**Background**

A school robotics club teaches with a rod-and-connector building toy. It wants one small wheeled robot, built from that toy's system, that drives about the classroom by itself and shows pupils how sensors, gears and control work together. The club's own kits must stay complete, so the robot's pieces are made new. Kit pieces must still fit as spares.

**Goals**

- Drive at 0.2 m/s or more and turn on the spot.
- Cross 5 mm door sills. Climb and descend ramps of 1 in 8 without tipping, and stand on them unpowered.
- Notice a 1 N touch from ahead by a wall or chair leg (20 mm or wider, 200 mm or taller), anywhere on the middle half of its width, and tell left from right.
- Sense a warm body, compare light on its two sides, and obey the club's 38 kHz infrared handsets.
- Show short messages, sound a signal and take commands from four buttons.
- Let pupils see the drive gears turn.
- Run for 3 hours on a charge at 5.5 W.

**Constraints**

- Quantity: one a year.
- Locker space: 340 mm wide, 440 mm long, 330 mm high. A child carries it one-handed; at most 1.3 kg.
- Kit interfaces: rods 6.35 mm across; connectors 6.2 mm thick on a 37.5 mm grid; rod spans start at 37.5 mm between connector centres and grow by a factor of 1.414.
- Supply: 9.6 V from rechargeable cells that can be taken out. One switch action cuts all power.
- Computer link: the club's cable, with a 25-way D-sub plug.
- Use: indoors, dry, on hard floors, up to 35 °C.
- Cost: a mid-priced one-off. It matters, but less than having the robot in pupils' hands this term.

---

**What the floor asks of the wheels**

I size the drive at the mass limit, 1.3 kg or 12.8 N. On a 1 in 8 ramp the pull is 12.8 × 0.124 = 1.6 N. The sill is the harder case.

Four driven wheels would need no castor, but they scrub when the robot turns on the spot. With axles 150 mm apart and friction of 0.5, the scrub moment is 0.5 × 12.8 × 75 = 480 N mm. Over a 260 mm track and a 65 mm wheel radius, that is 0.12 N m a side all through a turn. Two driven wheels and a trailing castor avoid it.

The toy's gear system suggests the wheel: an 82-tooth gear, 131 mm over its tips, running on its teeth. The 34-tooth gear used as a wheel would be 56 mm across and reach only 0.1 m/s at the same shaft speed.

Each wheel has a small 130-size brushed motor, good for 0.0007 N m at 10,000 rpm. A worm on a 20-tooth wheel, then 10:24 and 12:30, give 120:1. An open 14:34 pair brings that to 291:1. The open pair's module is 37.5/24, so its shafts lie exactly one grid step apart. The wheel turns at 34 rpm, which is 0.236 m/s.

I estimate the greased train's efficiency at 0.35. That gives 0.0007 × 291 × 0.35 = 0.07 N m a wheel, against 1.6/2 × 0.0656 = 0.05 N m on the ramp. The 5 mm sill has a lever of 25 mm. With about 5.6 N on each wheel, it asks 0.14 N m for a moment; the stalled motor gives 0.37 N m.

A plain spur train would be more efficient but would roll back on a ramp. The worm's lead is 1.88 mm on a 7.2 mm pitch diameter, a slope of 0.083, so friction above that holds the robot without a brake.

A stalled motor could strip small plastic teeth. Four sprung keys in the output gear therefore turn the motor rod by its flutes and slip at an estimated 0.09 N m. That is at most 0.22 N m at the wheel, above the sill's demand and below stall.

**Keeping the tail down**

The cells are the heaviest thing I can place freely. Eight NiMH cells make 9.6 V. At AA size, 2 Ah gives 19.2 Wh, or 3.5 hours at 5.5 W. C cells would run longer, but at about 80 g against 27 g each they would add 0.4 kg and break the mass limit.

Cells and holders weigh 286 g. I put them on the rear corners, about 124 mm behind the axle, and estimate the centre of mass at 23.5 mm behind the axle and 69 mm above it. Over the axle they would move it forward by 286 × 124/1150 = 31 mm, and the robot would lie on its nose.

Facing down the ramp, the weight holds the tail with 11.3 × (23.5 − 8.6) = 168 N mm, against 140 N mm of rated torque from both wheels in reverse. That is a narrow margin, and a hard start or stop breaks it, since the wheels can pass 2 × 220 = 440 N mm before the clutches slip. The controller must change speed gradually: with the weight 135 mm above the floor, by less than (168 − 1.4 × 65.6)/(1.15 × 135) = 0.49 m/s². I have it take at least a second between rest and full speed, for starts and stops alike. Even at the motors' unloaded 12,500 rpm that is 0.30 m/s², which asks 1.4 × 65.6 + 1.15 × 135 × 0.30 = 138 N mm.

The castor swivels 150 mm behind the axle with 36 mm of trail and carries about 1.4 N. Its long pin runs in a stack of connector hubs, tied to the cage at two levels 37.5 mm apart so that the tail can't fold.

**A cage on a 37.5 mm grid**

The body is 225 × 300 mm between connector centres, with three levels 75 mm apart. One more grid step on each side would make the robot 378 mm wide, and the locker allows 340. The corners are cut by one grid step. Square front corners would stand in the way of the bumpers' side panels.

Slotted connectors slide together in pairs to make the three-dimensional joints. Diagonals brace the trusses and the middle level. The five across the middle level end in small sleeves that bear on a hub, so they work only when pushed. Four of them lie in mirrored pairs, so one of each pair resists whichever way the cage racks.

Injection moulds make no sense for one robot, and milling sprung jaws by the dozen is slow. I sinter the kit-shaped pieces in PA12 (all but the white ones are dyed): connectors lying flat, so that their jaws bend along the layers, and gears with their axes upright, so that they come out round. Nylon jaws spring back from less than moulded acetal ones, so their ribs have flat crests.

The wheel hangs 18 mm outside its bearing, so 5.6 N bends the axle with 100 N mm. Even the rod's 2.8 mm square core alone (section modulus 3.7 mm³) would see 27 MPa, under two thirds of what sintered PA12 bears. As the axle turns, the stress reverses: ±7 MPa on the whole fluted section (14 mm³), whose fatigue life is to be tested. The bearings are bare connector hubs, bored 6.65 mm for the 6.35 mm rod.

The motor housings are printed in clear resin, so the gears show. One design serves both sides: the right unit is the left one turned half round, so one motor stands ahead of the axle and the other behind it. A rod through the housing's upper lugs takes the reaction, 0.09 N m/40 mm = 2.3 N. The worms are turned from acetal, because they run at motor speed and must run true.

**Feeling a chair leg**

One wide bumper on one switch can't tell left from right, so there are two, each hinged at its outer rear edge. A rubber band round two upright rods pulls both on to soft foam blocks. A microswitch behind each closes after 0.7° of swing. The hinges lean by about 9.5°, which brings the upper noses to 3 mm apart, so a 20 mm leg can't slip between them.

I estimate that a bumper trips at 0.3 N on its nose and 0.7 N at its corner. Full swing is 2.9° on the left and 2.2° on the right, or 7 and 5.5 mm at 143 mm from the hinge.

At a touch the controller keeps to the gradual stop, then backs off as gradually. The first knock is the hardest: the moving robot carries 1.15 × 0.236²/2 = 0.032 J, which is 16 N on average if bumper and cage give 2 mm. After it, until the wheels have run down, the robot presses on the obstacle with at most 440/65.6 = 6.7 N, where the clutches slip. Driving forward presses the tail down, so this doesn't tip it on its nose.

The infrared receiver is tied to the top cross beam, 157 mm behind the bumpers' front, and looks ahead. The front rail crosses its view at the height of its window, some 130 mm ahead, so only a handset held about 2° or more above the level is seen clear over the rail. On the right bumper the receiver's can would stand out about 9 mm, and a flat wall ahead would read as a touch on the right only.

**Power and wiring**

The two four-cell holders are in series, each with its own switch, so either one cuts everything. A resettable fuse lies between them and another fuse on the main board.

The motor bridges drop 2.4 V and are pulsed at 80% at most: (9.6 − 2.4) × 0.8 = 5.8 V for 6 V motors. Each motor draws 0.7 A stalled, within a bridge's 1 A, and has its own resettable fuse. A shunt lets the controller stop a jammed wheel. Running, the motors take 2 × 0.2 A and the 5 V logic 0.15 A: 0.55 × 9.6 = 5.3 W.

The boards are 1.2 mm FR4, tied to rods and connectors with cable ties. A 26-way ribbon joins controller and main board. The ribbon and the motors are plugged in; other cables are soldered to the boards. Detector, infrared receiver, light probes, lamps, display, keypad, buzzer and D-sub socket are bought.

**Building it**

The motor units are greased, closed and threaded on to their rods first, because the lowest level is built round them. Then come the trusses, the middle level, the tail, the boards and holders, the top level with its handle, the controller, and last the bumpers and the infrared receiver. The cells come out through lids that slide outward with the holders in place. Changing a motor means unsnapping the truss round it, which I accept on a robot made to be taken apart.

**Check against the brief**

- Speed: 0.236 m/s worked out at the rated torque and 6 V. At 1.1 V a cell the motors get only 5.1 V: about 0.19 m/s at that torque, but 0.21 m/s at the 0.05 N m a wheel that the ramp asks, and more on the level. Met on paper, to be tested on run-down cells. Turning on the spot: met by the layout.
- Sill: torque is enough on paper; the clutch's slip torque, and the grip of the bare nylon teeth on the floor and of the wheels' clips on the axles, are to be tested. Backing slowly over a sill lifts the tail, since the 25 mm lever exceeds the weight's 23.5 mm behind the axle: a miss until the weight lies farther back.
- Ramp: torque is enough. Facing down, a hard start in reverse or a dead stop tips the robot. With speed changed over a second, driving asks 138 of the 168 N mm that hold the tail: met on paper, to be tested. Switched off on the way down, the robot can't be slowed by the controller. It would have to run on for 0.236²/(2 × 0.49) = 57 mm to keep its tail down, and the worms stop it sooner, so I expect it to tip. Before release the weight must come lower and farther back, or the nose get a skid. Unpowered holding is to be tested. After a dead stop on the level I expect a 5° pitch; facing down the ramp it will be more. Past 18° the robot rests on its nose until it next drives forward.
- Touch: 0.7 N at the worst place, estimated, to be tested; the switch levers must be bent to suit. After switching, 3.7 to 5.5 mm of travel remains, while a dead stop from full speed needs about 6 mm and the gradual one 0.236 × 1/2 = 0.118 m, so a bumper will knock against the cage and the robot will press on the obstacle for up to a second; how the bumpers bear that is to be tested. A flat wall ahead meets both bumpers alike. Low objects can pass under the panels.
- Warm body, light and handset: sensors fitted, range to be tested, and for the handset also the directions from which it is obeyed, since the receiver looks ahead with the front rail across its view. The warmth detector answers only to change, so a still body shows only as the robot moves. Messages, sound and four buttons: met, by a 16 × 2 display, a buzzer and a four-key pad.
- Visible gears: met, the open pair is bare and the others lie behind clear resin.
- Running time: 3.5 hours worked out, to be tested. Power: 5.3 W worked out, a thin margin, to be tested.
- Size: met, about 303 × 385 × 295 mm against 340 × 440 × 330. Mass: met on paper, 1.15 kg estimated against 1.3, to be weighed. Carrying: there is a handle; its snapped joints are to be tested by lifting.
- Kit fit: drawn to the kit's sizes, to be tested. The printer scatters more than the clips' 0.05 mm grip, so one clip and rod are tried first.
- Supply, removable cells and single switch action: met. D-sub link: the socket is fitted facing down, and the room for the cable's plug beside the left axle gear is to be tested.
- 35 °C: to be tested, since the clear resin softens at 55 °C and has a motor inside.
- Quantity: met, with no moulds to pay for. Cost: not costed. Ready this term: not shown. Prices and delivery times for printed and bought pieces must be asked before ordering.

The gradual speed changes are a setting in the controller's program and have no shape in the model. They have to be loaded and tried before the robot is released: without them it can fall on its nose on your ramps.

design.py (build123d, millimetres) builds the pieces and their assembly, and ends with product, the parts list, where each made piece names the folder of its shop programs. Its other words: bodies: what moves as one, the first standing still; joins: how the copies of a body hold; joints: a tree, each at 0 in the pose drawn; stops: copies that meet at the end of a range; couples: gears, screws, belts and cables; followers: pushed along until they touch; rolls: how it runs on the floor; springs: their two ends; cables: drawn only; order: each copy with the way it comes from, and how far; show: about six seconds of the product at work; along: threaded on before the wire is fixed; bends: pressed aside as the other moves; yearly: how many are made in a year; spec: the ratings, loads, sizes and flows of such a product; drives: what moves each axis. Part 1 of 3:

FILE: design.py
"""Two-wheeled floor robot built from a rod-and-connector construction kit: cage, drives, tail castor, bumpers and electronics."""

import functools
import math
from collections import defaultdict

from build123d import *


# ---- Kit standard: K'NEX rod, socket and grid ----
# One robot pays for no moulds: its pieces are printed in nylon to the kit's sizes and dyed, and the kit's own fit in their place
GRID = 37.5
SPAN = {colour: GRID * math.sqrt(2) ** k for k, colour in enumerate(("Green", "White", "Blue", "Yellow", "Red", "Grey"))}
SPAN |= {"Long green": GRID + 1, "Long blue": 1.5 * SPAN["White"]}  # for bumpers and corner braces, where the kit's own lengths fall short
ROD_D = 6.35
ROD_R = ROD_D / 2
ROD_CHAMFER = 0.3
NECK_D, NECK_R = 4.0, 1.57
NECK_AT, END_ROOM = 3.1, 0.15  # from a socket's end wall to the rod's neck, and to its end
GRIP_LENGTH = 6.5  # the flutes start here
FIN_ROOT, FIN_TIP = 2.8, 1.5  # widths of the shank's four fins
THICK = 6.2
BORE = 6.65  # running fit on a rod
HUB_D = 9.0
END_WALL = 10.1  # from a connector's centre to a rod's end
REACH = 18.7  # from a connector's centre to the tips of its jaws
JAWS_W = 9.4
WEB = 1.2
THROAT, LEAD_IN = 5.33, 15
LIP_AT = 15.1  # from here to their tips the jaws are grooved for the rod
RIB_R, RIB_AT = 1.5, 3.43  # the ribs press into the flutes of a rod that is snapped across them
RIB_GAP = 4.8  # between their crests, which are flat so that nylon jaws spring back from that rod
CROSS = END_WALL + NECK_AT  # from a connector's centre to a rod that is snapped across a socket
SLANT = CROSS / math.sqrt(2)  # the same, each way, in a socket at 45 degrees
SLOT_LENGTH, SLOT_W = 9.0, THICK + 0.1
PIP_R, PIP_H = 1.1, 0.4
SPACER_D, SPACER_T = 9.4, 3.1
PEG_D, PEG_LENGTH, PEG_HOLE = 3.7, 5.5, 3.9
PEG_AT = 6.7  # from the rod's axis
CLIP_NOSE_D = 5.0
CLIP_HOLLOW = 1.2  # of a drive clip's end wall, which lengthens its jaws and rounds their roots
SOCKETS = {
    "one-way": (0,),
    "two-way": (0, 45),
    "straight": (0, 180),
    "three-way": (0, 45, 90),
    "four-way": (0, 45, 90, 135),
    "five-way": (0, 45, 90, 135, 180),
    "seven-way": (0, 45, 90, 135, 225, 270, 315),
    "eight-way": (0, 45, 90, 135, 180, 225, 270, 315),
}

# ---- Open gears and wheels ----
MODULE = GRID / 24
PINION_TEETH, GEAR_TEETH, WHEEL_TEETH = 14, 34, 82
PRESSURE_ANGLE = 20
THINNING = 0.1  # of a module, off each tooth, for backlash
GEAR_HUB = 2 * THICK
GEAR_WEB, GEAR_RIM = 2.2, 2.0
CROWN_H, CROWN_LONG, CROWN_WIDE, CROWN_TIP, CROWN_TAPER = 3.2, 3.6, 1.6, 0.5, 4
WHEEL_R = MODULE * (WHEEL_TEETH + 2) / 2
WHEEL_FACE, WHEEL_HUB = 7.0, 11.4
WHEEL_SPOKES, SPOKE_W, SPOKE_RIB = 6, 7.0, (2.0, 5.6)
WINDOW_R, WINDOW_CORNER, WINDOW_NOSE = 54.0, 10.0, 4.5
TYRE_D, TYRE_W, TREAD_BLOCKS, TREAD_DEEP = 47.4, 6.8, 20, 1.3
TAIL_HUB_D, TAIL_HUB_W, TAIL_WEB, TAIL_SPOKES = 38.0, 6.0, 1.6, 6
TYRE_BEAD = (3.0, 1.0)  # width and depth of the groove that holds the tyre
TYRE_STRETCH = 1.0  # its bore is so much under the hub; it is drawn unstretched

# ---- Motor unit: X toward the axle, Y up, Z along the output ----
CASE_W, CASE_WALL, CASE_RIB = 25.0, 1.5, 1.5
CASE_BACK_R, CASE_FRONT_R, CASE_END_R, CASE_BLEND = 11.0, 4.5, 4.0, 13.0  # the round back, the edges of the front and of both ends, and the swell over the gears
CASE_TOP, CASE_FOOT, CASE_FRONT = 60.0, -33.0, 16.0
CASE_OUTLINE = [(CASE_FRONT, CASE_FOOT), (CASE_FRONT, CASE_TOP), (-12, CASE_TOP), (-12, 33), (-17, 25), (-17, -4), (-13, -12), (-13, CASE_FOOT)]
CASE_ROOM = CASE_W / 2 - CASE_WALL
LUG_AT = GRID - SLANT
LUG_UNDER = CASE_W / 2 - THICK
CASE_SCREWS = [(-6.2, 48), (11.5, 9), (11.5, -19)]
SCREW_SEAT, SCREW_BOSS_D, SCREW_HEAD_ROOM, SCREW_CLEAR, SCREW_PILOT, PILOT_DEEP = 2.0, 7.0, 4.6, 2.4, 1.8, 8.5
FINE = 0.6  # module of the enclosed gears
OUTPUT_TEETH, IDLER_TEETH, WORM_WHEEL_TEETH = 30, (24, 12), (20, 10)
FINE_SHIFT, FINE_FACE, FINE_PINION_FACE = 0.3, 2.8, 3.5
WORM_WHEEL_Z, IDLER_Z, OUTPUT_Z = -FINE_FACE / 2, 1.8, 5.1  # of each gear's lower face
CLUSTER_FOOT, CLUSTER_HUB_D, END_PLAY = -2.2, 4.6, 0.2
PIN_D, PIN_LENGTH = 2.0, 20.0  # ISO 2338
PIN_DEEP, CLUSTER_BORE = PIN_LENGTH / 2 + END_PLAY, PIN_D + 0.2
PIN_BOSSES = {-1: [CLUSTER_FOOT - END_PLAY] * 2, 1: [level + FINE_FACE + FINE_PINION_FACE + END_PLAY for level in (IDLER_Z, WORM_WHEEL_Z)]}
WORM_D, WORM_LEAD, WORM_THREAD, WORM_TURNS = 7.2, math.pi * FINE, 0.85, 5
WORM_TIP_D, WORM_ROOT_D = WORM_D + 1.8 * FINE, WORM_D - 2.5 * FINE
IDLER_BEARING, WORM_WHEEL_BEARING = 120, 76  # directions from the output to the idler, and on to the worm wheel
KEY_W, KEY_TOP, KEY_Z = 2.2, 2.42, -7.2  # the output's four keys spring into the rod's flutes; at 0.09 N m they slip, and save gears and clips from a wheel that is jammed or forced round
FINGER_LENGTH, FINGER_SLIT = 8.0, 1.2  # from root to key
MOTOR_Y = 27.5
MOTOR_D, MOTOR_FLATS, MOTOR_BODY, MOTOR_CAP, MOTOR_TABS = 20.1, 15.1, 25.0, 5.0, 3.0  # size 130
MOTOR_BOSS_D, MOTOR_BOSS_H, SHAFT_D, SHAFT_LENGTH = 6.1, 1.6, 2.0, 9.0
WORM_BORE = 1.9  # pressed on the shaft's knurl, which is drawn plain
DRUM_D, END_GEAR_TOP, END_GEAR_FOOT, COLLAR_TOP, COLLAR_DRUM = 13.6, -9.6, -21.0, -23.5, 4.0  # the second output, down through the foot
END_TEETH, END_TOOTH, END_FACE = 20, (1.0, 0.3, 1.1), 1.2  # a tooth's root, tip and height
END_NECK_D, END_STEM = 6.0, (4.0, 2.5)  # side and length of the square that turns the collar
COLLAR_D, COLLAR_OUT, RUNNING_PLAY = 10.0, 1.0, 0.3
RELIEF_D, RELIEF_NECK, RELIEF_H = 6.4, 4.4, 10.0

# ---- Cage, tail and bumpers ----
AXLE_Z = WHEEL_R
PLAY = 0.15  # between pieces that turn against each other on a rod
STAY_OVERLAP = 13.0  # of each motor's stay rod, past the centre plane
# The upper hinge knuckle's brace turns it toward the front, which leans the bumpers until their noses nearly touch.
KNUCKLE_TURN = 45 - math.degrees(math.asin((SPAN["White"] - SLANT) / SPAN["Blue"]))
KNUCKLE_ROLL = 0.5  # of both knuckles on their rods, past the hinge rod's lean
KNUCKLE_RODS = {2: "Long green", 3: "Green"}  # by level
BUMPER_OPEN = 4  # from the cage's front, at rest
BUMPER_TRAVEL = {-1: 2.9, 1: 2.2}  # until its toe meets the cage; the switch closes after 0.7 degrees, before the noses of two pressed bumpers meet
BUMPER_SWING = 15  # outward no stop ends its swing, only the stretch of the rubber band
KEEPER_BELOW = 16.0  # the rod beside the hinge, under the lower knuckle
KEEPER_TWIST = 0.5  # the knuckles twist that rod; it is drawn straight, this far from the lower one's turn to the upper one's
CORNER_ROD_ABOVE, CORNER_CLIPS = {-1: 35.0, 1: 38.0}, {-1: (18.5, -143.0), 1: (13.5, -129.5)}  # along each grey rod, from the bumper's top rail

# ---- Electrics ----
VOLTS = 9.6  # eight NiMH cells
BOARD_T, PITCH, PERF_D, TIE_HOLE = 1.2, 2.54, 1.0, 3.4
MAIN_BOARD, MAIN_SHIFT, MAIN_FRONT = (115, 156), -14, -108
DRIVER_BOARD, DRIVER_Y = (90, 30), 111
CONTROLLER_BOARD, CONTROLLER_SLOPE, CONTROLLER_OVERHANG = (108, 62), 15, 22
DETECTOR_BOARD, DETECTOR_TILT, DETECTOR_AT = (74, 35), 6, (-5, -10)
RECEIVER_BOARD, RECEIVER_AT = (44, 14), (6, 11)
LIGHT_BOARD, LIGHT_TURN, LIGHT_SHIFT = (56, 24), 38, 8
LENS_BASE, LENS_BASE_H, LENS_D, LENS_H, LENS_AT = 25.0, 7.0, 23.0, 8.0, (-16.5, -2.5)
CAN, CAN_STANDOFF, CAN_TAB = (17.0, 14.0, 11.0), 1.3, (-7.5, 5.0)
PAD, RECEIVER_PAD = (9.0, 6.0, 2.0), (6.5, 7.5)  # rubber pads keep the sensor boards' solder joints and the battery boxes off the connectors
RESISTOR, RESISTORS_AT = (1.8, 3.6, 2 * PITCH), [(-30.6, 3), (-30.6, -9)]  # diameter, length and pitch
DISPLAY, DISPLAY_BEZEL, DISPLAY_VIEW, DISPLAY_HOLES, DISPLAY_LIFT = (80, 36, 1.6), (71.3, 24.3, 7.6), (64.5, 16), (75, 31), 3.0  # 1602 module
DISPLAY_HEADER = 7.5 * PITCH - 32  # the middle of its pins
TIE_W, TIE_T, TIE_HEAD = 2.5, 1.0, (5.0, 3.6, 4.7)
TIE_SPREAD = ROD_D + TIE_T  # between the two holes of a tie
JAW_TIE = CROSS + 1.0  # from a connector's centre to a tie round a socket's jaws
UNDER_ROD = (0, -ROD_R - TIE_T / 2 - TIE_HEAD[1] / 2)  # the head of a tie that is closed from below
BOX, BOX_WALL = (68.0, 64.0, 18.5), 2.1  # for four AA cells
BOX_INSET, BOX_TIE = 10.0, 17.0  # from a rear corner's white rod in to its box's middle, and on to the tie round the brace
CELL_D, CELL_LENGTH, CELL_PITCH, CELL_X = 14.3, 50.3, 14.6, -4.0  # IEC R6
BOX_PADS = [*[(-BOX_INSET, end * (SPAN["White"] / 2 - JAW_TIE)) for end in (-1, 1)], (BOX_TIE, 0)]  # a tie at each lies in the groove between two cells
SWITCH, SWITCH_FOOT, SWITCH_HOLES, SWITCH_HINGE = (19.8, 10.2, 6.4), 2.9, 9.5, (-8.6, 7.6)
LEVER_LENGTH, LEVER_W, CURL_D, CURL_RISE = 16.0, 3.6, 2.0, 0.9
LEVER_FREE, LEVER_LIFT = 12.5, 7.5  # let go, and against the resting bumper; it switches at 4.3 degrees, 10.7 over the holes
SWITCH_BACK = 5.9  # from the hub of the connector that carries a switch to the switch's holes
SEAT, SEAT_LEDGE, SEAT_PEGS, SEAT_HOLE = (15.0, 16.0, 1.5), 1.2, 5.0, 2.4  # the plate between them
STRIKER, STRIKER_W = (8.0, 5.0, 4.0), 12.0  # head and shank of the foam plug in the bumper's apex: it works the lever, and gives once that lies flat
BUFFER, BUFFER_X, BUFFER_REACH, BUFFER_SLIT = (10.0, 6.0), 12.2, 17.4, 1.0  # the foam block that returns a bumper; at rest it is squeezed 1.5
BUFFER_SEAT = {-1: (ROD_R, JAWS_W / 2), 1: (JAWS_W / 2, ROD_R)}  # half the depth and height of the socket that it is tied to
CLIP, CLIP_AT = (3.0, 9.0, 6.6), Vector(-20.5, 2.5, -4.2)  # behind the receiver board, and the middle of its cable
FUSE = (5.0, 17.0, 2.4)
NUT_H = 2.8
SWITCH_TAGS, SWITCH_TAG, WASHER_T = (-8, 0.8, 8), 6.4, 0.8
HOOD, HOOD_SHOULDER, HOOD_NECK = (53.0, 16.0, 36.0), 8.0, (10.0, 4.0)
D_FLANGE, D_SHELL, D_PINS, D_PITCH, JACK_HOLES = (53.0, 12.5, 1.0), (39.0, 8.3, 6.5), 25, (2.77, 2.84), 47.0  # D-sub 25
HOOD_TIE, HOOD_TIES, HOOD_ALONG = 24.5, 24.0, 52.0  # height and spread of its ties, and its place along the rear left diagonal
BUZZER = (31.0, 14.0, 13.0)  # over the ears, diameter, height
BUZZER_AT, BUZZER_TURN, BUZZER_TILT = (61, -83, 102), 30, 15
KEYPAD, KEYPAD_X, KEYPAD_TAIL, KEY_SLOT = (20.0, 69.0, 0.8), -57.5, -44, 3.0
KEY_HOUSING = (76.0, 19.0, 1.5)  # length, depth and wall
KEY_HOUSING_X, KEY_TONGUE = (-68, -56, -43, -36.5), 50.0  # along the controller board: its outer edge, foot and mouth, and the end of the tongue that is screwed on
KEY_SCREWS = [(-40, -20), (-40, 20)]
STRIP, UNDER_BOX = (16.0, 16.0, 13.0), (20.5, 13.0)  # the terminal strip, and its place from the box's middle
SUPPLY_CAPACITOR = (13.0, 26.0)
SPLICE, SPLICES_AT = (8.0, 6.5, 7.0), [(24, 25), (12.5, 25)]  # button, height and reach of the two splices beside the capacitor
PROBE_D, PROBE_REACH = RIB_GAP + 0.1, 22.0
BROW_TIE = (-6.1, 14.2)  # where the detector's tie lies between the brow connector's jaws
BAND_D, BAND_AT = 1.9, 25.0
RIBBON_WAYS, RIBBON_PLUG, RIBBON_BOW = 26, (37.8, 6.0, 10.0), [(-44, 0.72), (-65, 0.3), (-54, 0)]  # IEC 60603-13; y and share of the height at each bend
RIBBON_D = 1.4  # a core with the web to its neighbours
HEADER_H, HEADER_PIN = 2.5, (0.64, 6.0)
SHROUD, SHROUD_PLAY, RIBBON_KEY = (40.6, 8.9, 9.0), 0.4, 3.8  # the box header takes its plug one way round only
POLE_PITCH, SOCKET, SOCKET_FLOOR, PLUG = 2.5, (2.4, 5.75, 7.0), 2.0, (0.8, 4.1, 7.8)  # JST XH; the lengths are those beyond the poles' pitches
WIRE_D, POWER_D, CABLE_D, CORE_D, PAD_PITCH, LINK_SAG = 1.0, 1.3, 2.8, 0.8, 3.7, 3.5

X, Y, Z = Vector(1, 0, 0), Vector(0, 1, 0), Vector(0, 0, 1)
SIDES = {-1: "left", 1: "right"}
ON_FLOOR = (Align.CENTER, Align.CENTER, Align.MIN)
HANGING = (Align.CENTER, Align.CENTER, Align.MAX)
OUTWARD = (Align.MIN, Align.CENTER)


def heading(angle):
    return Vector(math.cos(math.radians(angle)), math.sin(math.radians(angle)))


IDLER_AT = heading(IDLER_BEARING) * (FINE * (OUTPUT_TEETH + IDLER_TEETH[1]) / 2)
WORM_WHEEL_AT = IDLER_AT + heading(WORM_WHEEL_BEARING) * (FINE * (IDLER_TEETH[0] + WORM_WHEEL_TEETH[1]) / 2)
MOTOR_X = WORM_WHEEL_AT.X + (FINE * WORM_WHEEL_TEETH[0] + WORM_D) / 2


def slab(outline, height, level=0.0):
    """A flat outline extruded from level by height, downward if that is negative."""
    with BuildPart(mode=Mode.PRIVATE) as block:
        extrude(outline.moved(Pos(0, 0, level)), amount=height, dir=Z)
    return block.part


def ring(outer, inner=0.0, at=((0, 0),)):
    with BuildSketch(mode=Mode.PRIVATE) as rings:
        with Locations(*at):
            Circle(outer / 2)
            if inner:
                Circle(inner / 2, mode=Mode.SUBTRACT)
    return rings.sketch


def bar(length, width, at=((0, 0),)):
    with BuildSketch(mode=Mode.PRIVATE) as bars:
        with Locations(*at):
            Rectangle(length, width)
    return bars.sketch


# ======== Rods: along X; what is tied to a rod lies on a fin along Z ========
def kit_rod(colour):
    half = SPAN[colour] / 2 - END_WALL
    root, tip = Vector(FIN_ROOT / 2, FIN_ROOT / 2), Vector(math.sqrt(ROD_D**2 - FIN_TIP**2) / 2, FIN_TIP / 2)
    past = root + (tip - root) * 1.2
    with BuildPart() as rod:
        with BuildSketch() as profile:
            Rectangle(2 * (half - END_ROOM), ROD_R, align=(Align.CENTER, Align.MIN))
            chamfer(profile.vertices().group_by(Axis.Y)[-1], ROD_CHAMFER)
            with Locations(*[(end * (half - NECK_AT), NECK_D / 2 + NECK_R) for end in SIDES]):
                Circle(NECK_R, mode=Mode.SUBTRACT)
        revolve(axis=Axis.X)
        with BuildSketch(Plane.YZ):  # four flutes
            with PolarLocations(0, 4):
                Polygon(root, past, (ROD_R, ROD_R), (past.Y, past.X), align=None)
        extrude(amount=half - GRIP_LENGTH, both=True, mode=Mode.SUBTRACT)
    return rod.part


def make_green_rod():
    return kit_rod("Green")


def make_long_green_rod():
    return kit_rod("Long green")


def make_white_rod():
    return kit_rod("White")


def make_blue_rod():
    return kit_rod("Blue")


def make_long_blue_rod():
    return kit_rod("Long blue")


def make_yellow_rod():
    return kit_rod("Yellow")


def make_red_rod():
    return kit_rod("Red")


def make_grey_rod():
    return kit_rod("Grey")


# ======== Connectors: XY is their middle plane, the first socket along +X ========
LIP_EDGE = math.sqrt(ROD_D**2 - THROAT**2) / 2  # height of the throat over the middle plane


@functools.cache
def jaw_lips():
    """The grooved tips of a socket's jaws, which wrap the rod and lead it in from either face."""
    mouth = THROAT / 2 + (THICK / 2 - LIP_EDGE) * math.tan(math.radians(LEAD_IN))
    upper = [((ROD_D + JAWS_W) / 4, THICK / 2), (mouth, THICK / 2), (THROAT / 2, LIP_EDGE)]
    with BuildPart(mode=Mode.PRIVATE) as lips:
        with BuildSketch(Plane.YZ.offset(LIP_AT)):
            with PolarLocations(0, 2):
                Polygon(*upper, *[(y, -z) for y, z in upper[::-1]], align=None)
            Circle(ROD_R, mode=Mode.SUBTRACT)
        extrude(amount=REACH - LIP_AT)
    return lips.part


@functools.cache
def socket_outline():
    """The room for a rod's end, with the two ribs that enter its neck."""
    with BuildSketch(mode=Mode.PRIVATE) as socket:
        with Locations((END_WALL, 0)):
            Rectangle(REACH - END_WALL + 1, ROD_D, align=OUTWARD)
        with Locations(*[(CROSS, side * RIB_AT) for side in SIDES]):
            Circle(RIB_R, mode=Mode.SUBTRACT)
        with Locations((CROSS, 0)):
            Rectangle(2 * RIB_R, RIB_GAP)
    return socket.sketch


def window_outline(angle, ways):
    """The opening between hub and end wall: a spoke bounds it toward a neighbouring socket, else the outer wall."""
    slope, apex = math.tan(math.pi / 8), WEB / 2 / math.sin(math.pi / 8)
    edges = [[(x, side * ((x - apex) * slope if (angle + 45 * side) % 360 in ways else ROD_R)) for x in (HUB_D / 2 - 0.7, END_WALL - WEB)] for side in SIDES]
    with BuildSketch(mode=Mode.PRIVATE) as window:
        Polygon(*edges[0], *edges[1][::-1], align=None)
        with Locations(Rot(0, 0, 180)):
            Circle(HUB_D / 2, mode=Mode.SUBTRACT)
    return window.sketch.rotate(Axis.Z, angle)


def kit_connector(kind, slotted=False):
    """A slotted connector has no bore: it takes a second one at right angles, from -X."""
    ways = SOCKETS[kind]
    turns = [Rot(0, 0, angle) for angle in ways]
    with BuildPart() as connector:
        with BuildSketch(mode=Mode.PRIVATE) as outline:
            Circle(JAWS_W / 2)
            with Locations(*turns):
                Rectangle(REACH, JAWS_W, align=OUTWARD)
                add(socket_outline(), mode=Mode.SUBTRACT)
            add([window_outline(angle, ways) for angle in ways], mode=Mode.SUBTRACT)
            if slotted:
                Rectangle(SLOT_LENGTH, JAWS_W, align=(Align.MAX, Align.CENTER))
                Rectangle(REACH, SLOT_W, align=(Align.MAX, Align.CENTER), mode=Mode.SUBTRACT)
            else:
                Circle(BORE / 2, mode=Mode.SUBTRACT)
        extrude(outline.sketch, amount=THICK / 2, both=True)
        with Locations(*turns):
            add(jaw_lips())
        if slotted:  # two pips click into the other connector's first window
            with Locations(*[Location((-HUB_D / 2 - PIP_R, side * (SLOT_W / 2 + 0.1), 0), (90 * side, 0, 0)) for side in SIDES]):
                Cone(PIP_R + 0.1, PIP_R - PIP_H, PIP_H + 0.1, align=ON_FLOOR)
    return connector.part


def make_one_way():
    return kit_connector("one-way")


def make_two_way():
    return kit_connector("two-way")


def make_straight():
    return kit_connector("straight")


def make_three_way():
    return kit_connector("three-way")


def make_four_way():
    return kit_connector("four-way")


def make_five_way():
    return kit_connector("five-way")


def make_eight_way():
    return kit_connector("eight-way")


def make_slotted_four_way():
    return kit_connector("four-way", slotted=True)


def make_slotted_seven_way():
    return kit_connector("seven-way", slotted=True)


def make_drive_clip():
    """A socket that snaps across a rod, with a peg that enters a gear's hub."""
    peg, shoulder = CROSS - PEG_AT, END_WALL - CLIP_HOLLOW - 0.5
    with BuildPart() as clip:
        with BuildSketch(mode=Mode.PRIVATE) as outline:
            nose = [(peg - CLIP_NOSE_D / 2, CLIP_NOSE_D / 2 - 0.8), (shoulder, JAWS_W / 2), (REACH, JAWS_W / 2)]
            Polygon(*[(x, -y) for x, y in nose], *nose[::-1], align=None)
            fillet(outline.vertices().group_by(Axis.X)[0], CLIP_NOSE_D / 2 - 0.3)
            add(socket_outline(), mode=Mode.SUBTRACT)
            with Locations((END_WALL, 0)):
                SlotOverall(ROD_D, 2 * CLIP_HOLLOW, rotation=90, mode=Mode.SUBTRACT)
        extrude(outline.sketch, amount=THICK / 2, both=True)
        add(jaw_lips())
        with BuildSketch(Plane.XY.offset(THICK / 2)):
            with Locations((peg, 0)):
                Circle(PEG_D / 2)
        extrude(amount=PEG_LENGTH)
        chamfer(clip.edges().group_by(Axis.Z)[-1], ROD_CHAMFER)
    return clip.part


def make_angled_clip():
    """A sleeve on a rod along X, beside a hub at the origin; its socket takes a diagonal that aims at that hub"""
    with BuildPart() as clip:
        with BuildSketch(Plane.XY.rotated((0, 0, 45))):
            Rectangle(REACH, JAWS_W, align=OUTWARD)
            add(socket_outline(), mode=Mode.SUBTRACT)
        extrude(amount=THICK / 2, both=True)
        with Locations(Rot(0, 0, 45)):
            add(jaw_lips())
        hub_face = Plane.YZ.offset(THICK / 2 + PLAY)
        split(bisect_by=hub_face)
        with BuildSketch(hub_face):
            Circle(SPACER_D / 2)
        extrude(amount=THICK + WEB)
        with BuildSketch(hub_face):
            Circle(BORE / 2)
        extrude(amount=REACH, mode=Mode.SUBTRACT)
    return clip.part


def make_spacer():
    with BuildPart() as spacer:
        Cylinder(SPACER_D / 2, SPACER_T)
        Hole(BORE / 2)
        chamfer(spacer.edges().filter_by(GeomType.CIRCLE), ROD_CHAMFER)
    return spacer.part


# ======== Gears and wheels: about Z, a tooth and a peg hole on +X ========
PEG_HOLES = [(side * PEG_AT, 0) for side in SIDES]


def root_d(teeth, module=MODULE):
    return module * (teeth - 2.5)


def gear_outline(teeth, module, bore, shift=0.0):
    """Involute teeth round a bore."""
    pressure = math.radians(PRESSURE_ANGLE)
    pitch = module * teeth / 2
    base, root, tip = pitch * math.cos(pressure), pitch + module * (shift - 1.25), pitch + module * (shift + 1)

    def flank(radius, side, tooth):
        roll = math.acos(min(base / radius, 1))
        half = (math.pi / 2 + 2 * shift * math.tan(pressure) - THINNING) / teeth + math.tan(pressure) - pressure - math.tan(roll) + roll
        return heading(360 * tooth / teeth + side * math.degrees(half)) * radius

    start = base if base > root + 0.3 * module else root
    with BuildSketch(mode=Mode.PRIVATE) as gear:
        with BuildLine():
            for tooth in range(teeth):
                for side in SIDES:
                    ThreePointArc(*[flank(radius, side, tooth) for radius in (start, (start + tip) / 2, tip)])
                    if start > root:
                        Line(flank(root, side, tooth), flank(start, side, tooth))
                Line(flank(tip, -1, tooth), flank(tip, 1, tooth))
                Line(flank(root, 1, tooth), flank(root, -1, tooth + 1))
        make_face()
        Circle(bore / 2, mode=Mode.SUBTRACT)
    return gear.sketch


def crown_teeth(teeth, level):
    """The pegs in which the teeth run out on one side, so that the gear also meshes at right angles."""
    with BuildPart(mode=Mode.PRIVATE) as peg:
        with BuildSketch(Plane.XY.offset(level)):
            Rectangle(CROWN_LONG, CROWN_WIDE)
        extrude(amount=CROWN_H, taper=CROWN_TAPER)
        fillet(peg.edges().group_by(Axis.Z)[-1].filter_by(Axis.X), CROWN_TIP)
    with BuildPart(mode=Mode.PRIVATE) as crown:
        with PolarLocations(MODULE * (teeth + 1) / 2 - CROWN_LONG / 2 - 0.1, teeth):
            add(peg.part)
    return crown.part


def make_pinion():
    with BuildPart() as pinion:
        extrude(gear_outline(PINION_TEETH, MODULE, BORE + 1), amount=-THICK)
        add(slab(ring(root_d(PINION_TEETH) - 2 * GEAR_RIM + 0.6, SPACER_D + 0.4), THICK - GEAR_WEB, -THICK), mode=Mode.SUBTRACT)
        extrude(ring(SPACER_D, BORE), amount=-THICK)
        with BuildSketch(mode=Mode.PRIVATE) as hub:  # two forks for a clip's peg
            Rectangle(2 * PEG_AT + 2, PEG_HOLE + 2.8)
            Circle(SPACER_D / 2)
            add(ring(PEG_HOLE, at=PEG_HOLES) + ring(BORE), mode=Mode.SUBTRACT)
        extrude(hub.sketch, amount=GEAR_HUB - THICK - PLAY)
    return pinion.part


def hub_outline():
    with BuildSketch(mode=Mode.PRIVATE) as hub:
        SlotCenterToCenter(2 * PEG_AT, PEG_HOLE + 2.8)
        Circle(SPACER_D / 2 + 0.3)
        add(ring(PEG_HOLE, at=PEG_HOLES) + ring(BORE), mode=Mode.SUBTRACT)
    return hub.sketch


def web_outline(teeth):
    with BuildSketch(mode=Mode.PRIVATE) as web:
        Circle((root_d(teeth) - GEAR_RIM) / 2)
        add(ring(PEG_HOLE + 1, at=PEG_HOLES) + ring(BORE + 1), mode=Mode.SUBTRACT)
    return web.sketch


def make_axle_gear():
    rim = root_d(GEAR_TEETH)
    with BuildPart() as gear:
        extrude(gear_outline(GEAR_TEETH, MODULE, rim - GEAR_RIM), amount=THICK / 2, both=True)
        extrude(ring(rim - 1, rim - 2 * GEAR_RIM), amount=THICK / 2, both=True)
        extrude(web_outline(GEAR_TEETH), amount=GEAR_WEB / 2, both=True)
        add(slab(hub_outline(), GEAR_HUB, -THICK / 2))
        add(crown_teeth(GEAR_TEETH, THICK / 2))
    return gear.part


def make_wheel():
    rim = root_d(WHEEL_TEETH)
    with BuildPart() as wheel:
        with BuildSketch(mode=Mode.PRIVATE) as windows:
            Circle(WINDOW_R)
            with PolarLocations(0, WHEEL_SPOKES):
                Rectangle(WHEEL_R, SPOKE_W, align=OUTWARD, mode=Mode.SUBTRACT)
            fillet([v for v in windows.vertices() if Vector(v).length > WINDOW_R - 1], WINDOW_CORNER)
            fillet([v for v in windows.vertices() if Vector(v).length < 2 * SPOKE_W], WINDOW_NOSE)
        extrude(web_outline(WHEEL_TEETH) - windows.sketch, amount=GEAR_WEB / 2, both=True)
        extrude(ring(rim - 1, rim - 2 * GEAR_RIM), amount=WHEEL_FACE / 2, both=True)
        extrude(hub_outline(), amount=WHEEL_HUB / 2, both=True)
        with BuildSketch(mode=Mode.PRIVATE) as ribs:
            with PolarLocations(0, WHEEL_SPOKES):
                Rectangle((rim - GEAR_RIM) / 2, SPOKE_RIB[0], align=OUTWARD)
            SlotCenterToCenter(2 * PEG_AT, PEG_HOLE + 1, mode=Mode.SUBTRACT)
            Circle(HUB_D / 2, mode=Mode.SUBTRACT)
        extrude(ribs.sketch, amount=SPOKE_RIB[1] / 2, both=True)
        extrude(gear_outline(WHEEL_TEETH, MODULE, rim - GEAR_RIM), amount=WHEEL_FACE / 2, both=True)
        add(crown_teeth(WHEEL_TEETH, WHEEL_FACE / 2))
    return wheel.part


def tyre_bead(stretch=0.0):
    width, depth = TYRE_BEAD
    rim = (TAIL_HUB_D - stretch) / 2
    with BuildPart(mode=Mode.PRIVATE) as bead:
        with BuildSketch(Plane.XZ):
            Polygon((rim - depth, -width / 4), (rim + depth, -width * 3 / 4), (rim + depth, width * 3 / 4), (rim - depth, width / 4), align=None)
        revolve(axis=Axis.Z)
    return bead.part


def make_tail_hub():
    with BuildPart() as hub:
        extrude(ring(TAIL_HUB_D, TAIL_HUB_D - 6) + ring(SPACER_D, BORE), amount=TAIL_HUB_W / 2, both=True)
        extrude(ring(TAIL_HUB_D - 2, BORE + 1), amount=TAIL_WEB / 2, both=True)
        with PolarLocations((TAIL_HUB_D + HUB_D) / 4 - 1, TAIL_SPOKES):
            Box((TAIL_HUB_D - HUB_D) / 2 - 1, TAIL_WEB, TAIL_HUB_W - 1)
        add(tyre_bead(), mode=Mode.SUBTRACT)
    return hub.part


# ======== Motor unit ========
@functools.cache
def case_block(side, inset=0.0):
    """Half the housing as a solid, or with an inset the room in it."""
    with BuildPart(mode=Mode.PRIVATE) as block:
        with BuildSketch() as outline:
            Polygon(*CASE_OUTLINE, align=None)
            fillet(outline.vertices().filter_by_position(Axis.Y, CASE_FOOT + 1, CASE_TOP - 1), CASE_BLEND)
            if inset:
                offset(amount=-inset)
        extrude(amount=side * (CASE_W / 2 - inset))
        ends = [CASE_FOOT + inset, CASE_TOP - inset]
        *back, front = block.faces().sort_by(Axis.Z, reverse=side > 0)[0].edges().filter_by_position(Axis.Y, ends[0] + 1, ends[1] - 1).sort_by(Axis.X)
        fillet(back, CASE_BACK_R - inset)
        fillet(block.edges().sort_by_distance(front.center())[0], CASE_FRONT_R - inset)
        fillet([edge for face in block.faces().filter_by(Axis.Y) for edge in face.edges() if abs(edge.center().Z) > 0.1], CASE_END_R - inset)
    return block.part


def lug_outline():
    with BuildSketch(mode=Mode.PRIVATE) as lugs:
        with Locations(*[(LUG_AT, end * LUG_AT) for end in SIDES]):
            Circle(HUB_D / 2)
            Rectangle(LUG_AT - CASE_FRONT + CASE_FRONT_R - 1, HUB_D, align=(Align.MAX, Align.CENTER))
            Circle(BORE / 2, mode=Mode.SUBTRACT)
            with Locations((-HUB_D / 2, 0)):
                Rectangle(LUG_AT - CASE_FRONT - HUB_D / 2 - WEB, HUB_D - 2 * CASE_WALL, align=(Align.MAX, Align.CENTER), mode=Mode.SUBTRACT)
    return lugs.sketch


def case_half(side, pin_bosses):
    """What both halves share; pin_bosses are the levels at which the two gear pins' bosses end. The seam lies on XY."""
    skin, room, depth = case_block(side), case_block(side, CASE_WALL), side * CASE_W / 2
    with BuildPart(mode=Mode.PRIVATE) as hollow:
        add(room)
        with BuildSketch():
            for x, y in ((-4.7, -CASE_RIB / 2), (-9.5, 4), (-9.5, 14)):  # the motor's cradle
                with Locations((MOTOR_X + x, MOTOR_Y + y)):
                    Rectangle(CASE_W, CASE_RIB, align=OUTWARD)
            with Locations(*[(MOTOR_X + end * 6.8, MOTOR_Y + MOTOR_BODY + CASE_RIB / 2) for end in SIDES]):
                Rectangle(7, CASE_RIB)
            with Locations((0, (END_GEAR_FOOT + COLLAR_TOP) / 2)):  # the wall in which the end gear's neck runs
                Rectangle(2 * CASE_FRONT, END_GEAR_FOOT - COLLAR_TOP - END_PLAY)
            with Locations(*CASE_SCREWS):
                Circle(SCREW_BOSS_D / 2)
        extrude(amount=depth, mode=Mode.SUBTRACT)
        for at, tip in zip((IDLER_AT, WORM_WHEEL_AT), pin_bosses):
            add(slab(ring(CLUSTER_HUB_D, at=[at]), depth - tip, tip), mode=Mode.SUBTRACT)
    with BuildPart(mode=Mode.PRIVATE) as half:
        add(skin)
        add(slab(lug_outline(), side * THICK, side * LUG_UNDER))
        add(hollow.part, mode=Mode.SUBTRACT)
        with BuildSketch(Plane((MOTOR_X, MOTOR_Y, 0), Z, Y)):
            Circle(MOTOR_D / 2 + 0.05)
            Rectangle(MOTOR_D + 1, MOTOR_FLATS + 0.1, mode=Mode.INTERSECT)
        extrude(amount=MOTOR_BODY - 1, mode=Mode.SUBTRACT)
        for x, y, d in ((MOTOR_X, MOTOR_Y, MOTOR_BOSS_D + 0.1), (MOTOR_X, CASE_TOP, RELIEF_NECK), (0, COLLAR_TOP, END_NECK_D + RUNNING_PLAY), (0, CASE_FOOT, COLLAR_D + RUNNING_PLAY)):
            with Locations(Location((x, y, 0), (90, 0, 0))):
                Cylinder(d / 2, 4 * CASE_WALL, mode=Mode.SUBTRACT)
        Hole(BORE / 2 + 0.1)
    return half.part


def make_motor_housing():
    with BuildPart() as housing:
        add(case_half(-1, PIN_BOSSES[-1]))
        with Locations(*CASE_SCREWS):
            Hole(SCREW_PILOT / 2, PILOT_DEEP)
        with Locations(IDLER_AT, WORM_WHEEL_AT):
            Hole(PIN_D / 2, PIN_DEEP)
    return housing.part


def make_motor_cover():
    with BuildPart() as cover:
        add(case_half(1, PIN_BOSSES[1]))
        with Locations(*[(x, y, CASE_W / 2) for x, y in CASE_SCREWS]):
            CounterBoreHole(SCREW_CLEAR / 2, SCREW_HEAD_ROOM / 2, CASE_W / 2 - SCREW_SEAT)
        with Locations(IDLER_AT, WORM_WHEEL_AT):
            Hole(PIN_D / 2, PIN_DEEP)
        level = OUTPUT_Z + FINE_FACE + END_PLAY
        add(slab(ring(SPACER_D + 2.8, SPACER_D + RUNNING_PLAY), CASE_ROOM + CASE_WALL / 2 - level, level))  # the output gear's bearing
    return cover.part


def cluster_gear(teeth, level, shift):
    """A wheel under XY and its pinion over it, on a hub that reaches down to the housing's boss."""
    with BuildPart() as cluster:
        extrude(gear_outline(teeth[0], FINE, CLUSTER_BORE, shift), amount=-FINE_FACE)
        extrude(gear_outline(teeth[1], FINE, CLUSTER_BORE, FINE_SHIFT), amount=FINE_PINION_FACE)
        add(slab(ring(CLUSTER_HUB_D), CLUSTER_FOOT - level, -FINE_FACE))
        Hole(CLUSTER_BORE / 2)
    return cluster.part


def make_worm_wheel():
    return cluster_gear(WORM_WHEEL_TEETH, WORM_WHEEL_Z, 0)


def make_idler_gear():
    return cluster_gear(IDLER_TEETH, IDLER_Z, -FINE_SHIFT)


def make_output_gear():
    """Its sleeve takes a rod right through; four sprung fingers carry the keys."""
    top, foot, key = CASE_ROOM - END_PLAY - OUTPUT_Z, END_PLAY - CASE_ROOM - OUTPUT_Z, KEY_Z - OUTPUT_Z
    with BuildPart() as gear:
        extrude(gear_outline(OUTPUT_TEETH, FINE, BORE + 1, -FINE_SHIFT), amount=FINE_FACE)
        add(slab(ring(SPACER_D, BORE), top - foot, foot))
        with PolarLocations(SPACER_D / 2 - 1, 4, 45):
            add(slab(bar(3, FINGER_SLIT), key + FINGER_LENGTH - foot, foot), mode=Mode.SUBTRACT)
        with BuildPart(mode=Mode.PRIVATE) as catch:
            with BuildSketch(Plane.YZ):
                Polygon((KEY_TOP, key + 1.2), (KEY_TOP, key - 1.2), (BORE / 2 + 0.2, key - 3.2), (BORE / 2 + 0.2, key + 3.2), align=None)
            extrude(amount=KEY_W / 2, both=True)
            with Locations((0, KEY_TOP - math.sqrt(ROD_R**2 - (KEY_W / 2 - 0.1) ** 2), key)):  # hollowed for the rod's round end
                Cylinder(ROD_R, THICK, mode=Mode.SUBTRACT)
        with PolarLocations(0, 4):
            add(catch.part)
    return gear.part


def make_worm():
    """One right-handed start along Z; at z = 0 the thread's crest lies on +X."""
    tip, root = WORM_TIP_D / 2, WORM_ROOT_D / 2
    slope = math.tan(math.radians(PRESSURE_ANGLE))
    half_gap = [(radius, (WORM_LEAD - WORM_THREAD) / 2 + (radius - WORM_D / 2) * slope) for radius in (root, tip + 0.1)]
    with BuildPart() as worm:
        with BuildPart(mode=Mode.PRIVATE) as groove:
            with BuildLine():
                turn = Helix(WORM_LEAD, WORM_LEAD, WORM_D / 2)
            with BuildSketch(Plane.XZ):
                Polygon(*[(radius, -half) for radius, half in half_gap], *half_gap[::-1], align=None)
            sweep(path=turn, is_frenet=True)
        Cylinder(tip, WORM_TURNS * WORM_LEAD, rotation=(0, 0, 40), align=ON_FLOOR)
        for k in range(-1, WORM_TURNS + 1):
            with Locations((0, 0, (k - 0.5) * WORM_LEAD)):
                add(groove.part, mode=Mode.SUBTRACT)
        Hole(WORM_BORE / 2)
    return worm.part


def make_end_gear():
    """A drum under XY with crown teeth on it, one on +X, which the output gear turns; below are its neck and the square for the collar."""
    root, tip, height = END_TOOTH
    with BuildPart() as gear:
        with BuildPart(mode=Mode.PRIVATE) as tooth:
            with BuildSketch(Plane.YZ.offset(DRUM_D / 2 - 0.1)):
                Polygon((-root / 2, 0), (root / 2, 0), (tip / 2, height), (-tip / 2, height), align=None)
            extrude(amount=-END_FACE)
        Cylinder(DRUM_D / 2, END_GEAR_TOP - END_GEAR_FOOT, align=HANGING)
        with PolarLocations(0, END_TEETH):
            add(tooth.part)
        Cylinder(END_NECK_D / 2, END_GEAR_TOP - COLLAR_TOP, align=HANGING)
        Box(END_STEM[0], END_STEM[0], END_GEAR_TOP - COLLAR_TOP + END_STEM[1], align=HANGING)
    return gear.part


def make_collar():
    """The second output: a drum under XY, and a socket for a rod that looks out of the housing's foot."""
    length = COLLAR_TOP - CASE_FOOT + COLLAR_OUT
    with BuildPart() as collar:
        Cylinder(DRUM_D / 2, COLLAR_DRUM, align=HANGING)
        Cylinder(COLLAR_D / 2, length, align=HANGING)
        with Locations((0, 0, -length)):
            Hole(BORE / 2, length - END_STEM[1])
        Box(END_STEM[0] + 0.1, END_STEM[0] + 0.1, END_STEM[1], align=HANGING, mode=Mode.SUBTRACT)
        chamfer(collar.edges().group_by(Axis.Z)[0], ROD_CHAMFER)
    return collar.part


# ======== Mounts for the electrics ========
def make_keypad_housing():
    """It caps the controller board's upper end and carries the keypad; XY is the board's back, the origin its middle."""
    length, deep, wall = KEY_HOUSING
    outer, foot, mouth, tongue = KEY_HOUSING_X
    with BuildPart() as housing:
        with BuildSketch(Plane.XZ):
            Polygon((outer, wall), (foot, wall - deep), (mouth, wall - deep), (mouth, wall), align=None)
        extrude(amount=length / 2, both=True)
        fillet([edge for edge in housing.faces().sort_by(Axis.X)[0].edges() if abs(edge.center().Y) > wall], 2 * wall)
        offset(amount=-wall, openings=housing.faces().sort_by(Axis.X)[-1])
        with BuildSketch():
            with Locations((mouth, 0)):
                RectangleRounded(2 * (tongue - mouth), KEY_TONGUE, wall)
        extrude(amount=wall)
        with BuildSketch():
            with Locations((KEYPAD_TAIL, 0)):
                SlotCenterToCenter(5 * PITCH, KEY_SLOT, rotation=90)
            with Locations(*KEY_SCREWS):
                Circle(SCREW_CLEAR / 2)
        extrude(amount=wall, mode=Mode.SUBTRACT)
    return housing.part


def make_switch_seat():
    """It lies under a connector, with a spigot in its hub and a peg between the ribs of the socket on +Y; the switch's back bears on the ledge"""
    width, length, thick = SEAT
    holes = [(end * SWITCH_HOLES / 2, SWITCH_BACK) for end in SIDES]
    with BuildPart() as seat:
        with BuildSketch():
            RectangleRounded(width, length, 3, align=(Align.CENTER, Align.MIN))
            Circle(BORE / 2 + 0.5)
            add(ring(SEAT_HOLE, at=holes), mode=Mode.SUBTRACT)
        extrude(amount=-thick)
        extrude(ring(ROD_D) + ring(RIB_GAP - 0.2, at=[(0, CROSS)]), amount=SEAT_PEGS)
        chamfer(seat.edges().group_by(Axis.Z)[-1], ROD_CHAMFER)
        add(slab(bar(width, SEAT_LEDGE, [(0, SWITCH_BACK + SWITCH_FOOT + SEAT_LEDGE / 2)]), -SEAT_LEDGE, -thick))
    return seat.part


# ======== Where things lie ========
def grid(i, j, k):
    """A node of the cage: i steps to the right, j to the rear and k up from the middle of the axle."""
    return Vector(i * GRID, j * GRID, AXLE_Z + k * GRID)


def turned(way, about, angle):
    return way.rotate(Axis((0, 0, 0), about), angle)


def on(plane, x, y, z=0.0):
    return plane.from_local_coords((x, y, z))


def knuckles(side):
    """Hub and outward direction of a bumper's lower and upper hinge knuckle."""
    ways = [turned(X * side, Z, -side * angle) for angle in (45, 45 + KNUCKLE_TURN)]
    return [(grid(3 * side, -2, level) + way * SPAN[size], way) for (level, size), way in zip(KNUCKLE_RODS.items(), ways)]


def bumper_axes(side):
    """The top of a bumper's hinge rod, the way up that rod, and the ways along its side panel and its front panel."""
    (lower, out), (upper, _) = knuckles(side)
    up = (upper - lower).normalized()
    flank = turned(out, Z, side * (BUMPER_OPEN - 90))
    flank = (flank - up * flank.dot(up)).normalized()
    return upper + up * (THICK / 2 + REACH + 2 * PLAY), up, flank, turned(flank, up, -45 * side)


def corner_rod(side, along):
    top, up, flank, _ = bumper_axes(side)
    return top + flank * SPAN["Long blue"] + up * along


# The main board rests on the two white rods in front and on the jaws over the axle.
MAIN_WAY = Vector(0, -JAWS_W / 2 - MAIN_FRONT, REACH - ROD_R).normalized()
MAIN = Plane(Vector(MAIN_SHIFT, MAIN_FRONT, grid(0, 0, 2).Z + ROD_R) + MAIN_WAY * MAIN_BOARD[1] / 2, X, X.cross(MAIN_WAY))
MAIN_TIES = [grid(0, -2, 2), *(grid(0, 0, 2) + X * side * 23 for side in SIDES)]
DRIVER = Plane((0, DRIVER_Y, grid(0, 0, 2).Z + ROD_R), X, Z)
DRIVER_TIES = [grid(side, 0, 2) + Y * DRIVER_Y for side in SIDES]
# The controller lies parts down on the slanted jaws of the top left rail, and with a tab on the cross beam.
JAW_RISE = (REACH + JAWS_W / 2) / math.sqrt(2)
CONTROLLER_WAY = turned(X, Y, CONTROLLER_SLOPE)
CONTROLLER_REST = grid(-3, -1, 4) + Vector(THICK / 2, 0, JAW_RISE)
CONTROLLER = Plane(CONTROLLER_REST + CONTROLLER_WAY * (CONTROLLER_BOARD[0] / 2 - CONTROLLER_OVERHANG), CONTROLLER_WAY, Y.cross(CONTROLLER_WAY)).offset(-BOARD_T)
TAB = (8.0, 14.0)
TAB_EDGE = CONTROLLER_OVERHANG - CONTROLLER_BOARD[0] / 2 + (JAW_RISE - ROD_R) / -CONTROLLER_WAY.Z
TAB_TIE = grid(0, 0, 4) + X * on(CONTROLLER, TAB_EDGE - TAB[0] / 2, 0, BOARD_T / 2).X
CONTROLLER_TIES = [grid(-3, -1, 4) + Y * side * 9 for side in SIDES]
DISPLAY_X = (CONTROLLER_BOARD[0] - DISPLAY[0]) / 2 - 0.2
DISPLAY_SCREWS = [(DISPLAY_X + side * DISPLAY_HOLES[0] / 2, DISPLAY_HOLES[1] / 2) for side in SIDES]
BROW = grid(0, -4, 4)
DETECTOR = Plane(BROW + Vector(DETECTOR_AT[0], -ROD_R - PAD[2], DETECTOR_AT[1]), turned(X, Y, -DETECTOR_TILT), -Y)
FILM_CAPACITOR, FILM_AT = (17.0, 9.5, 5.5), (20.5, 12)
ELECTROLYTIC, ELECTROLYTIC_AT = (4.5, 11.0), (11, -3)  # diameter, length
LIGHT_WAY = turned(X, Z, -LIGHT_TURN)
LIGHT_TIE = grid(3, -1, 4)
LIGHT = Plane(LIGHT_TIE + LIGHT_WAY * LIGHT_SHIFT - Z * ROD_R, LIGHT_WAY, -Z)


def hole(i, j):
    """A place on a perforated board, counted in holes from its middle."""
    return i * PITCH, j * PITCH


# Where cables reach the boards: x, y, turn and poles. Ribbon and motors are plugged in, all else is soldered into the holes
PLUGS = {
    "main": {"ribbon": (*hole(-14, 0.5), 90, RIBBON_WAYS)},
    "driver": {"left motor": (*hole(-10.5, -3), 0, 2), "right motor": (*hole(10.5, -3), 0, 2)},
    "controller": {"ribbon": (33, -25, 90, RIBBON_WAYS)},
}
WIRES = {
    "main": {"left bumper": (*hole(-17.5, -23), 0, 2), "receiver": (*hole(1, -23), 0, 3), "detector": (*hole(11, -23), 0, 3), "right bumper": (*hole(16.5, -23), 0, 2),
             "buzzer": (*hole(21, -9.5), 90, 2), "light": (*hole(21, 0), 90, 5), "serial": (*hole(-19, 27), 0, 3),
             "motor rail": (*hole(8.5, 28), 180, 2), "driver": (*hole(2, 28), 0, 5), "supply": (*hole(18.5, 28), 0, 2)},
    "driver": {"motor rail": (*hole(5.5, -4), 180, 2), "main": (*hole(-1, -4), 0, 5), "capacitor": (*hole(-11.5, 4), 180, 2)},
    "light": {"main": (*hole(-10, 0), 270, 5), "left mast": (*hole(10, 2.5), 270, 4), "right mast": (*hole(10, -2.5), 90, 4)},
    "detector": {"main": (20, 1.5, 0, 3)},
    "receiver": {"main": (-14.2, 2.5, 50, 3)},
}
# Links of white wire under the main board: from beside each signal pin of the ribbon's header to the hole given here
LINKS = {pin: (hole(-20 + (pin - 1) // 2, -2 if pin % 2 else 3), hole(*end)) for pin, end in enumerate(
    [(-13, 11), (-15, 12), (-17, -11), (14, -13), (1, -13), (9, -13), (8, -8), (8, -3), (0, 7), (1, 9), (2, 7), (3, 9), (4, 7), (18, 0), (18, 2), (11, 9), (7, 7)], 7)}


# ======== Boards: bare, the underside on XY ========
def tie_holes(board, rods, across):
    """The pair of holes over each rod that a board is tied to."""
    return [tuple(board.to_local_coords(rod + across * side * TIE_SPREAD / 2))[:2] for rod in rods for side in SIDES]


def perforation(size, keep_clear=()):
    """The prototyping holes of a board, outside the rectangles (x0, y0, x1, y1) that its circuit takes up."""
    columns, rows = (int((length - 3) / PITCH) + 1 for length in size)
    spots = [((i - (columns - 1) / 2) * PITCH, (j - (rows - 1) / 2) * PITCH) for i in range(columns) for j in range(rows)]
    return [(x, y) for x, y in spots if not any(x0 < x < x1 and y0 < y < y1 for x0, y0, x1, y1 in keep_clear)]

def perforated(size, ties):
    """The holes of a board that is perforated all over, and drilled out for its ties."""
    room = (TIE_HOLE + PERF_D) / 2 + 0.5
    return {TIE_HOLE: ties, PERF_D: [spot for spot in perforation(size) if all(math.dist(spot, tie) > room for tie in ties)]}


BOARD_HOLES = {
    "main": perforated(MAIN_BOARD, tie_holes(MAIN, MAIN_TIES, MAIN.y_dir)),
    "driver": perforated(DRIVER_BOARD, tie_holes(DRIVER, DRIVER_TIES, X)),
    "controller": {TIE_HOLE: tie_holes(CONTROLLER, CONTROLLER_TIES, CONTROLLER_WAY) + [(TAB_EDGE - TAB[0] / 2, side * TIE_SPREAD / 2 - GRID) for side in SIDES],
                   2.2: DISPLAY_SCREWS + KEY_SCREWS},
    "light": perforated(LIGHT_BOARD, tie_holes(LIGHT, [LIGHT_TIE], X)),
    "detector": {PERF_D: perforation(DETECTOR_BOARD, [(-32.5, -14, -5, 9), (1.5, -9, 6.5, -1), (11, 9, 30, 15), (8, -1, 26, 4)])},
    "receiver": {TIE_HOLE: [(side * (JAWS_W + TIE_T) / 2 - RECEIVER_AT[0], RECEIVER_AT[1] - JAW_TIE) for side in SIDES],
                 PERF_D: perforation(RECEIVER_BOARD, [(-17, -7, 9.5, 7), (-19, -2, -17, 2)])},
}


def board_outline(name, size):
    x, y = size[0] / 2, size[1] / 2
    tab = [(TAB_EDGE - TAB[0], -y), (TAB_EDGE - TAB[0], -y - TAB[1]), (TAB_EDGE, -y - TAB[1]), (TAB_EDGE, -y)] if name == "controller" else []
    return [(-x, -y), *tab, (x, -y), (x, y), (-x, y)]


def bare_board(name, size):
    holes = [Wire.make_circle(d / 2, Plane(Vector(at))) for d, spots in BOARD_HOLES[name].items() for at in spots]
    with BuildPart() as board:
        extrude(Face(Wire.make_polygon(board_outline(name, size)), holes), amount=BOARD_T, dir=Z, clean=False)
    return board.part


def make_main_board():
    return bare_board("main", MAIN_BOARD)


def make_driver_board():
    return bare_board("driver", DRIVER_BOARD)


def make_controller_board():
    return bare_board("controller", CONTROLLER_BOARD)


def make_light_board():
    return bare_board("light", LIGHT_BOARD)


def make_detector_board():
    return bare_board("detector", DETECTOR_BOARD)


def make_receiver_board():
    return bare_board("receiver", RECEIVER_BOARD)


# ======== Bought parts ========
def make_tyre():
    with BuildPart() as tyre:
        for side in SIDES:  # two rows of tread blocks, half a pitch apart
            with BuildSketch():
                add(ring(TYRE_D, TAIL_HUB_D - TYRE_STRETCH))
                with PolarLocations(TYRE_D / 2, TREAD_BLOCKS, side * 90 / TREAD_BLOCKS):
                    Rectangle(2 * TREAD_DEEP, 2.4, mode=Mode.SUBTRACT)
            extrude(amount=side * TYRE_W / 2)
        with BuildSketch(Plane.XZ):  # round shoulders
            with Locations((TYRE_D / 4 + 1.1, 0)):
                RectangleRounded(TYRE_D / 2 - 2, TYRE_W + 0.2, 1.6)
        revolve(axis=Axis.Z, mode=Mode.INTERSECT)
        add(tyre_bead(TYRE_STRETCH))
    return tyre.part


def make_motor():
    """The front face on XY, the shaft toward +Z, the flats toward Y."""
    with BuildPart() as motor:
        for less, length in ((0, MOTOR_BODY - MOTOR_CAP), (1, MOTOR_BODY)):
            with BuildSketch():
                Circle((MOTOR_D - less) / 2)
                Rectangle(MOTOR_D + 1, MOTOR_FLATS - less, mode=Mode.INTERSECT)
            extrude(amount=-length)
        Cylinder(MOTOR_BOSS_D / 2, MOTOR_BOSS_H, align=ON_FLOOR)
        Cylinder(SHAFT_D / 2 + 0.02, 2 * (MOTOR_BODY - MOTOR_CAP) + 0.2, mode=Mode.SUBTRACT)
        with Locations((0, 0, -MOTOR_BODY)):
            Cylinder(MOTOR_BOSS_D / 2, MOTOR_TABS / 2, align=HANGING)
            with GridLocations(MOTOR_D * 2 / 3, 0, 2, 1):
                Box(0.4, 2, MOTOR_TABS, align=HANGING)
    return motor.part


def make_motor_shaft():
    with BuildPart() as shaft:
        with Locations((0, 0, SHAFT_LENGTH)):
            Cylinder(SHAFT_D / 2, SHAFT_LENGTH + MOTOR_BODY - MOTOR_CAP, align=HANGING)
        chamfer(shaft.edges().group_by(Axis.Z)[-1], 0.3)
    return shaft.part


def make_gear_pin():
    with BuildPart() as pin:
        Cylinder(PIN_D / 2, PIN_LENGTH, align=ON_FLOOR)
        chamfer(pin.edges().filter_by(GeomType.CIRCLE), 0.2)
    return pin.part


def make_strain_relief():
    """Its neck lies in the housing's wall, under XY."""
    with BuildPart() as relief:
        Cylinder(RELIEF_NECK / 2, RELIEF_H, align=ON_FLOOR)
        Cylinder(RELIEF_NECK / 2, CASE_WALL + 1, align=HANGING)
        with Locations((0, 0, -CASE_WALL - 1.3), *[(0, 0, z) for z in range(0, int(RELIEF_H), 2)]):
            Cylinder(RELIEF_D / 2, 1.2, align=ON_FLOOR)
        Hole(WIRE_D)
        Cylinder(1.5, CASE_WALL + 2, align=HANGING, mode=Mode.SUBTRACT)
    return relief.part


def pan_screw(d, length, head_d, head_h, point):
    with BuildPart() as screw:
        Cylinder(head_d / 2, head_h, align=ON_FLOOR)
        fillet(screw.edges().group_by(Axis.Z)[-1], head_h * 0.45)
        Cylinder(d / 2, length, align=HANGING)
        chamfer(screw.edges().group_by(Axis.Z)[0], point)
        with Locations(*[Location((0, 0, head_h), (0, 0, turn)) for turn in (0, 90)]):
            Box(d, 0.5, head_h * 0.6, align=HANGING, mode=Mode.SUBTRACT)
    return screw.part


def make_housing_screw():
    return pan_screw(2.2, 9.5, 4.2, 1.8, 0.8)


def make_switch_screw():
    return pan_screw(2, 20, 4, 1.6, 0.2)


def make_display_screw():
    return pan_screw(2, 10, 4, 1.6, 0.2)


def make_nut():
    with BuildPart() as nut:
        with BuildSketch():
            RegularPolygon(2, 6, major_radius=False)
            Circle(1, mode=Mode.SUBTRACT)
        extrude(amount=NUT_H * 2 / 3)
        extrude(ring(3.8, 2), amount=NUT_H)  # the nylon insert's collar
    return nut.part


def make_washer():
    with BuildPart() as washer:
        extrude(ring(6, 2.2), amount=WASHER_T)
    return washer.part


def make_display_spacer():
    with BuildPart() as spacer:
        extrude(ring(4, 2.2), amount=DISPLAY_LIFT)
    return spacer.part


def make_display():
    """Its pin header stands on XY, along the +Y edge."""
    with BuildPart() as display:
        with Locations((DISPLAY_HEADER, DISPLAY_HOLES[1] / 2, 0)):
            Box(16 * PITCH, PITCH, DISPLAY_LIFT, align=ON_FLOOR)
        with Locations((0, 0, DISPLAY_LIFT)):
            Box(*DISPLAY, align=ON_FLOOR)
            Box(*DISPLAY_BEZEL[:2], DISPLAY[2] + DISPLAY_BEZEL[2], align=ON_FLOOR)
        with Locations((0, 0, DISPLAY_LIFT + DISPLAY[2] + DISPLAY_BEZEL[2])):
            Box(*DISPLAY_VIEW, 0.6, align=HANGING, mode=Mode.SUBTRACT)
        with GridLocations(*DISPLAY_HOLES, 2, 2):
            Hole(1.25)
    return display.part


def make_keypad():
    """Its tail leaves toward +X and ends in five pins, of which only the strip is drawn"""
    tail = KEYPAD_TAIL - KEYPAD_X
    with BuildPart() as keypad:
        Box(*KEYPAD, align=ON_FLOOR)
        with BuildSketch(Plane.XY.offset(KEYPAD[2])):
            with GridLocations(0, KEYPAD[1] / 4 - 0.5, 1, 4):
                RectangleRounded(14, 10, 2)
        extrude(amount=0.4)
        Box(tail + PITCH / 2, 5 * PITCH, KEYPAD[2] / 2, align=(Align.MIN, Align.CENTER, Align.MIN))
        with Locations((tail, 0, 0)):
            Box(PITCH, 5 * PITCH, KEY_HOUSING[2], align=HANGING)
    return keypad.part


def header_pins(side):
    with BuildPart(mode=Mode.PRIVATE) as pins:
        with GridLocations(PITCH, PITCH, RIBBON_WAYS // 2, 2):
            Box(side, side, HEADER_H + HEADER_PIN[1], align=ON_FLOOR)
    return pins.part
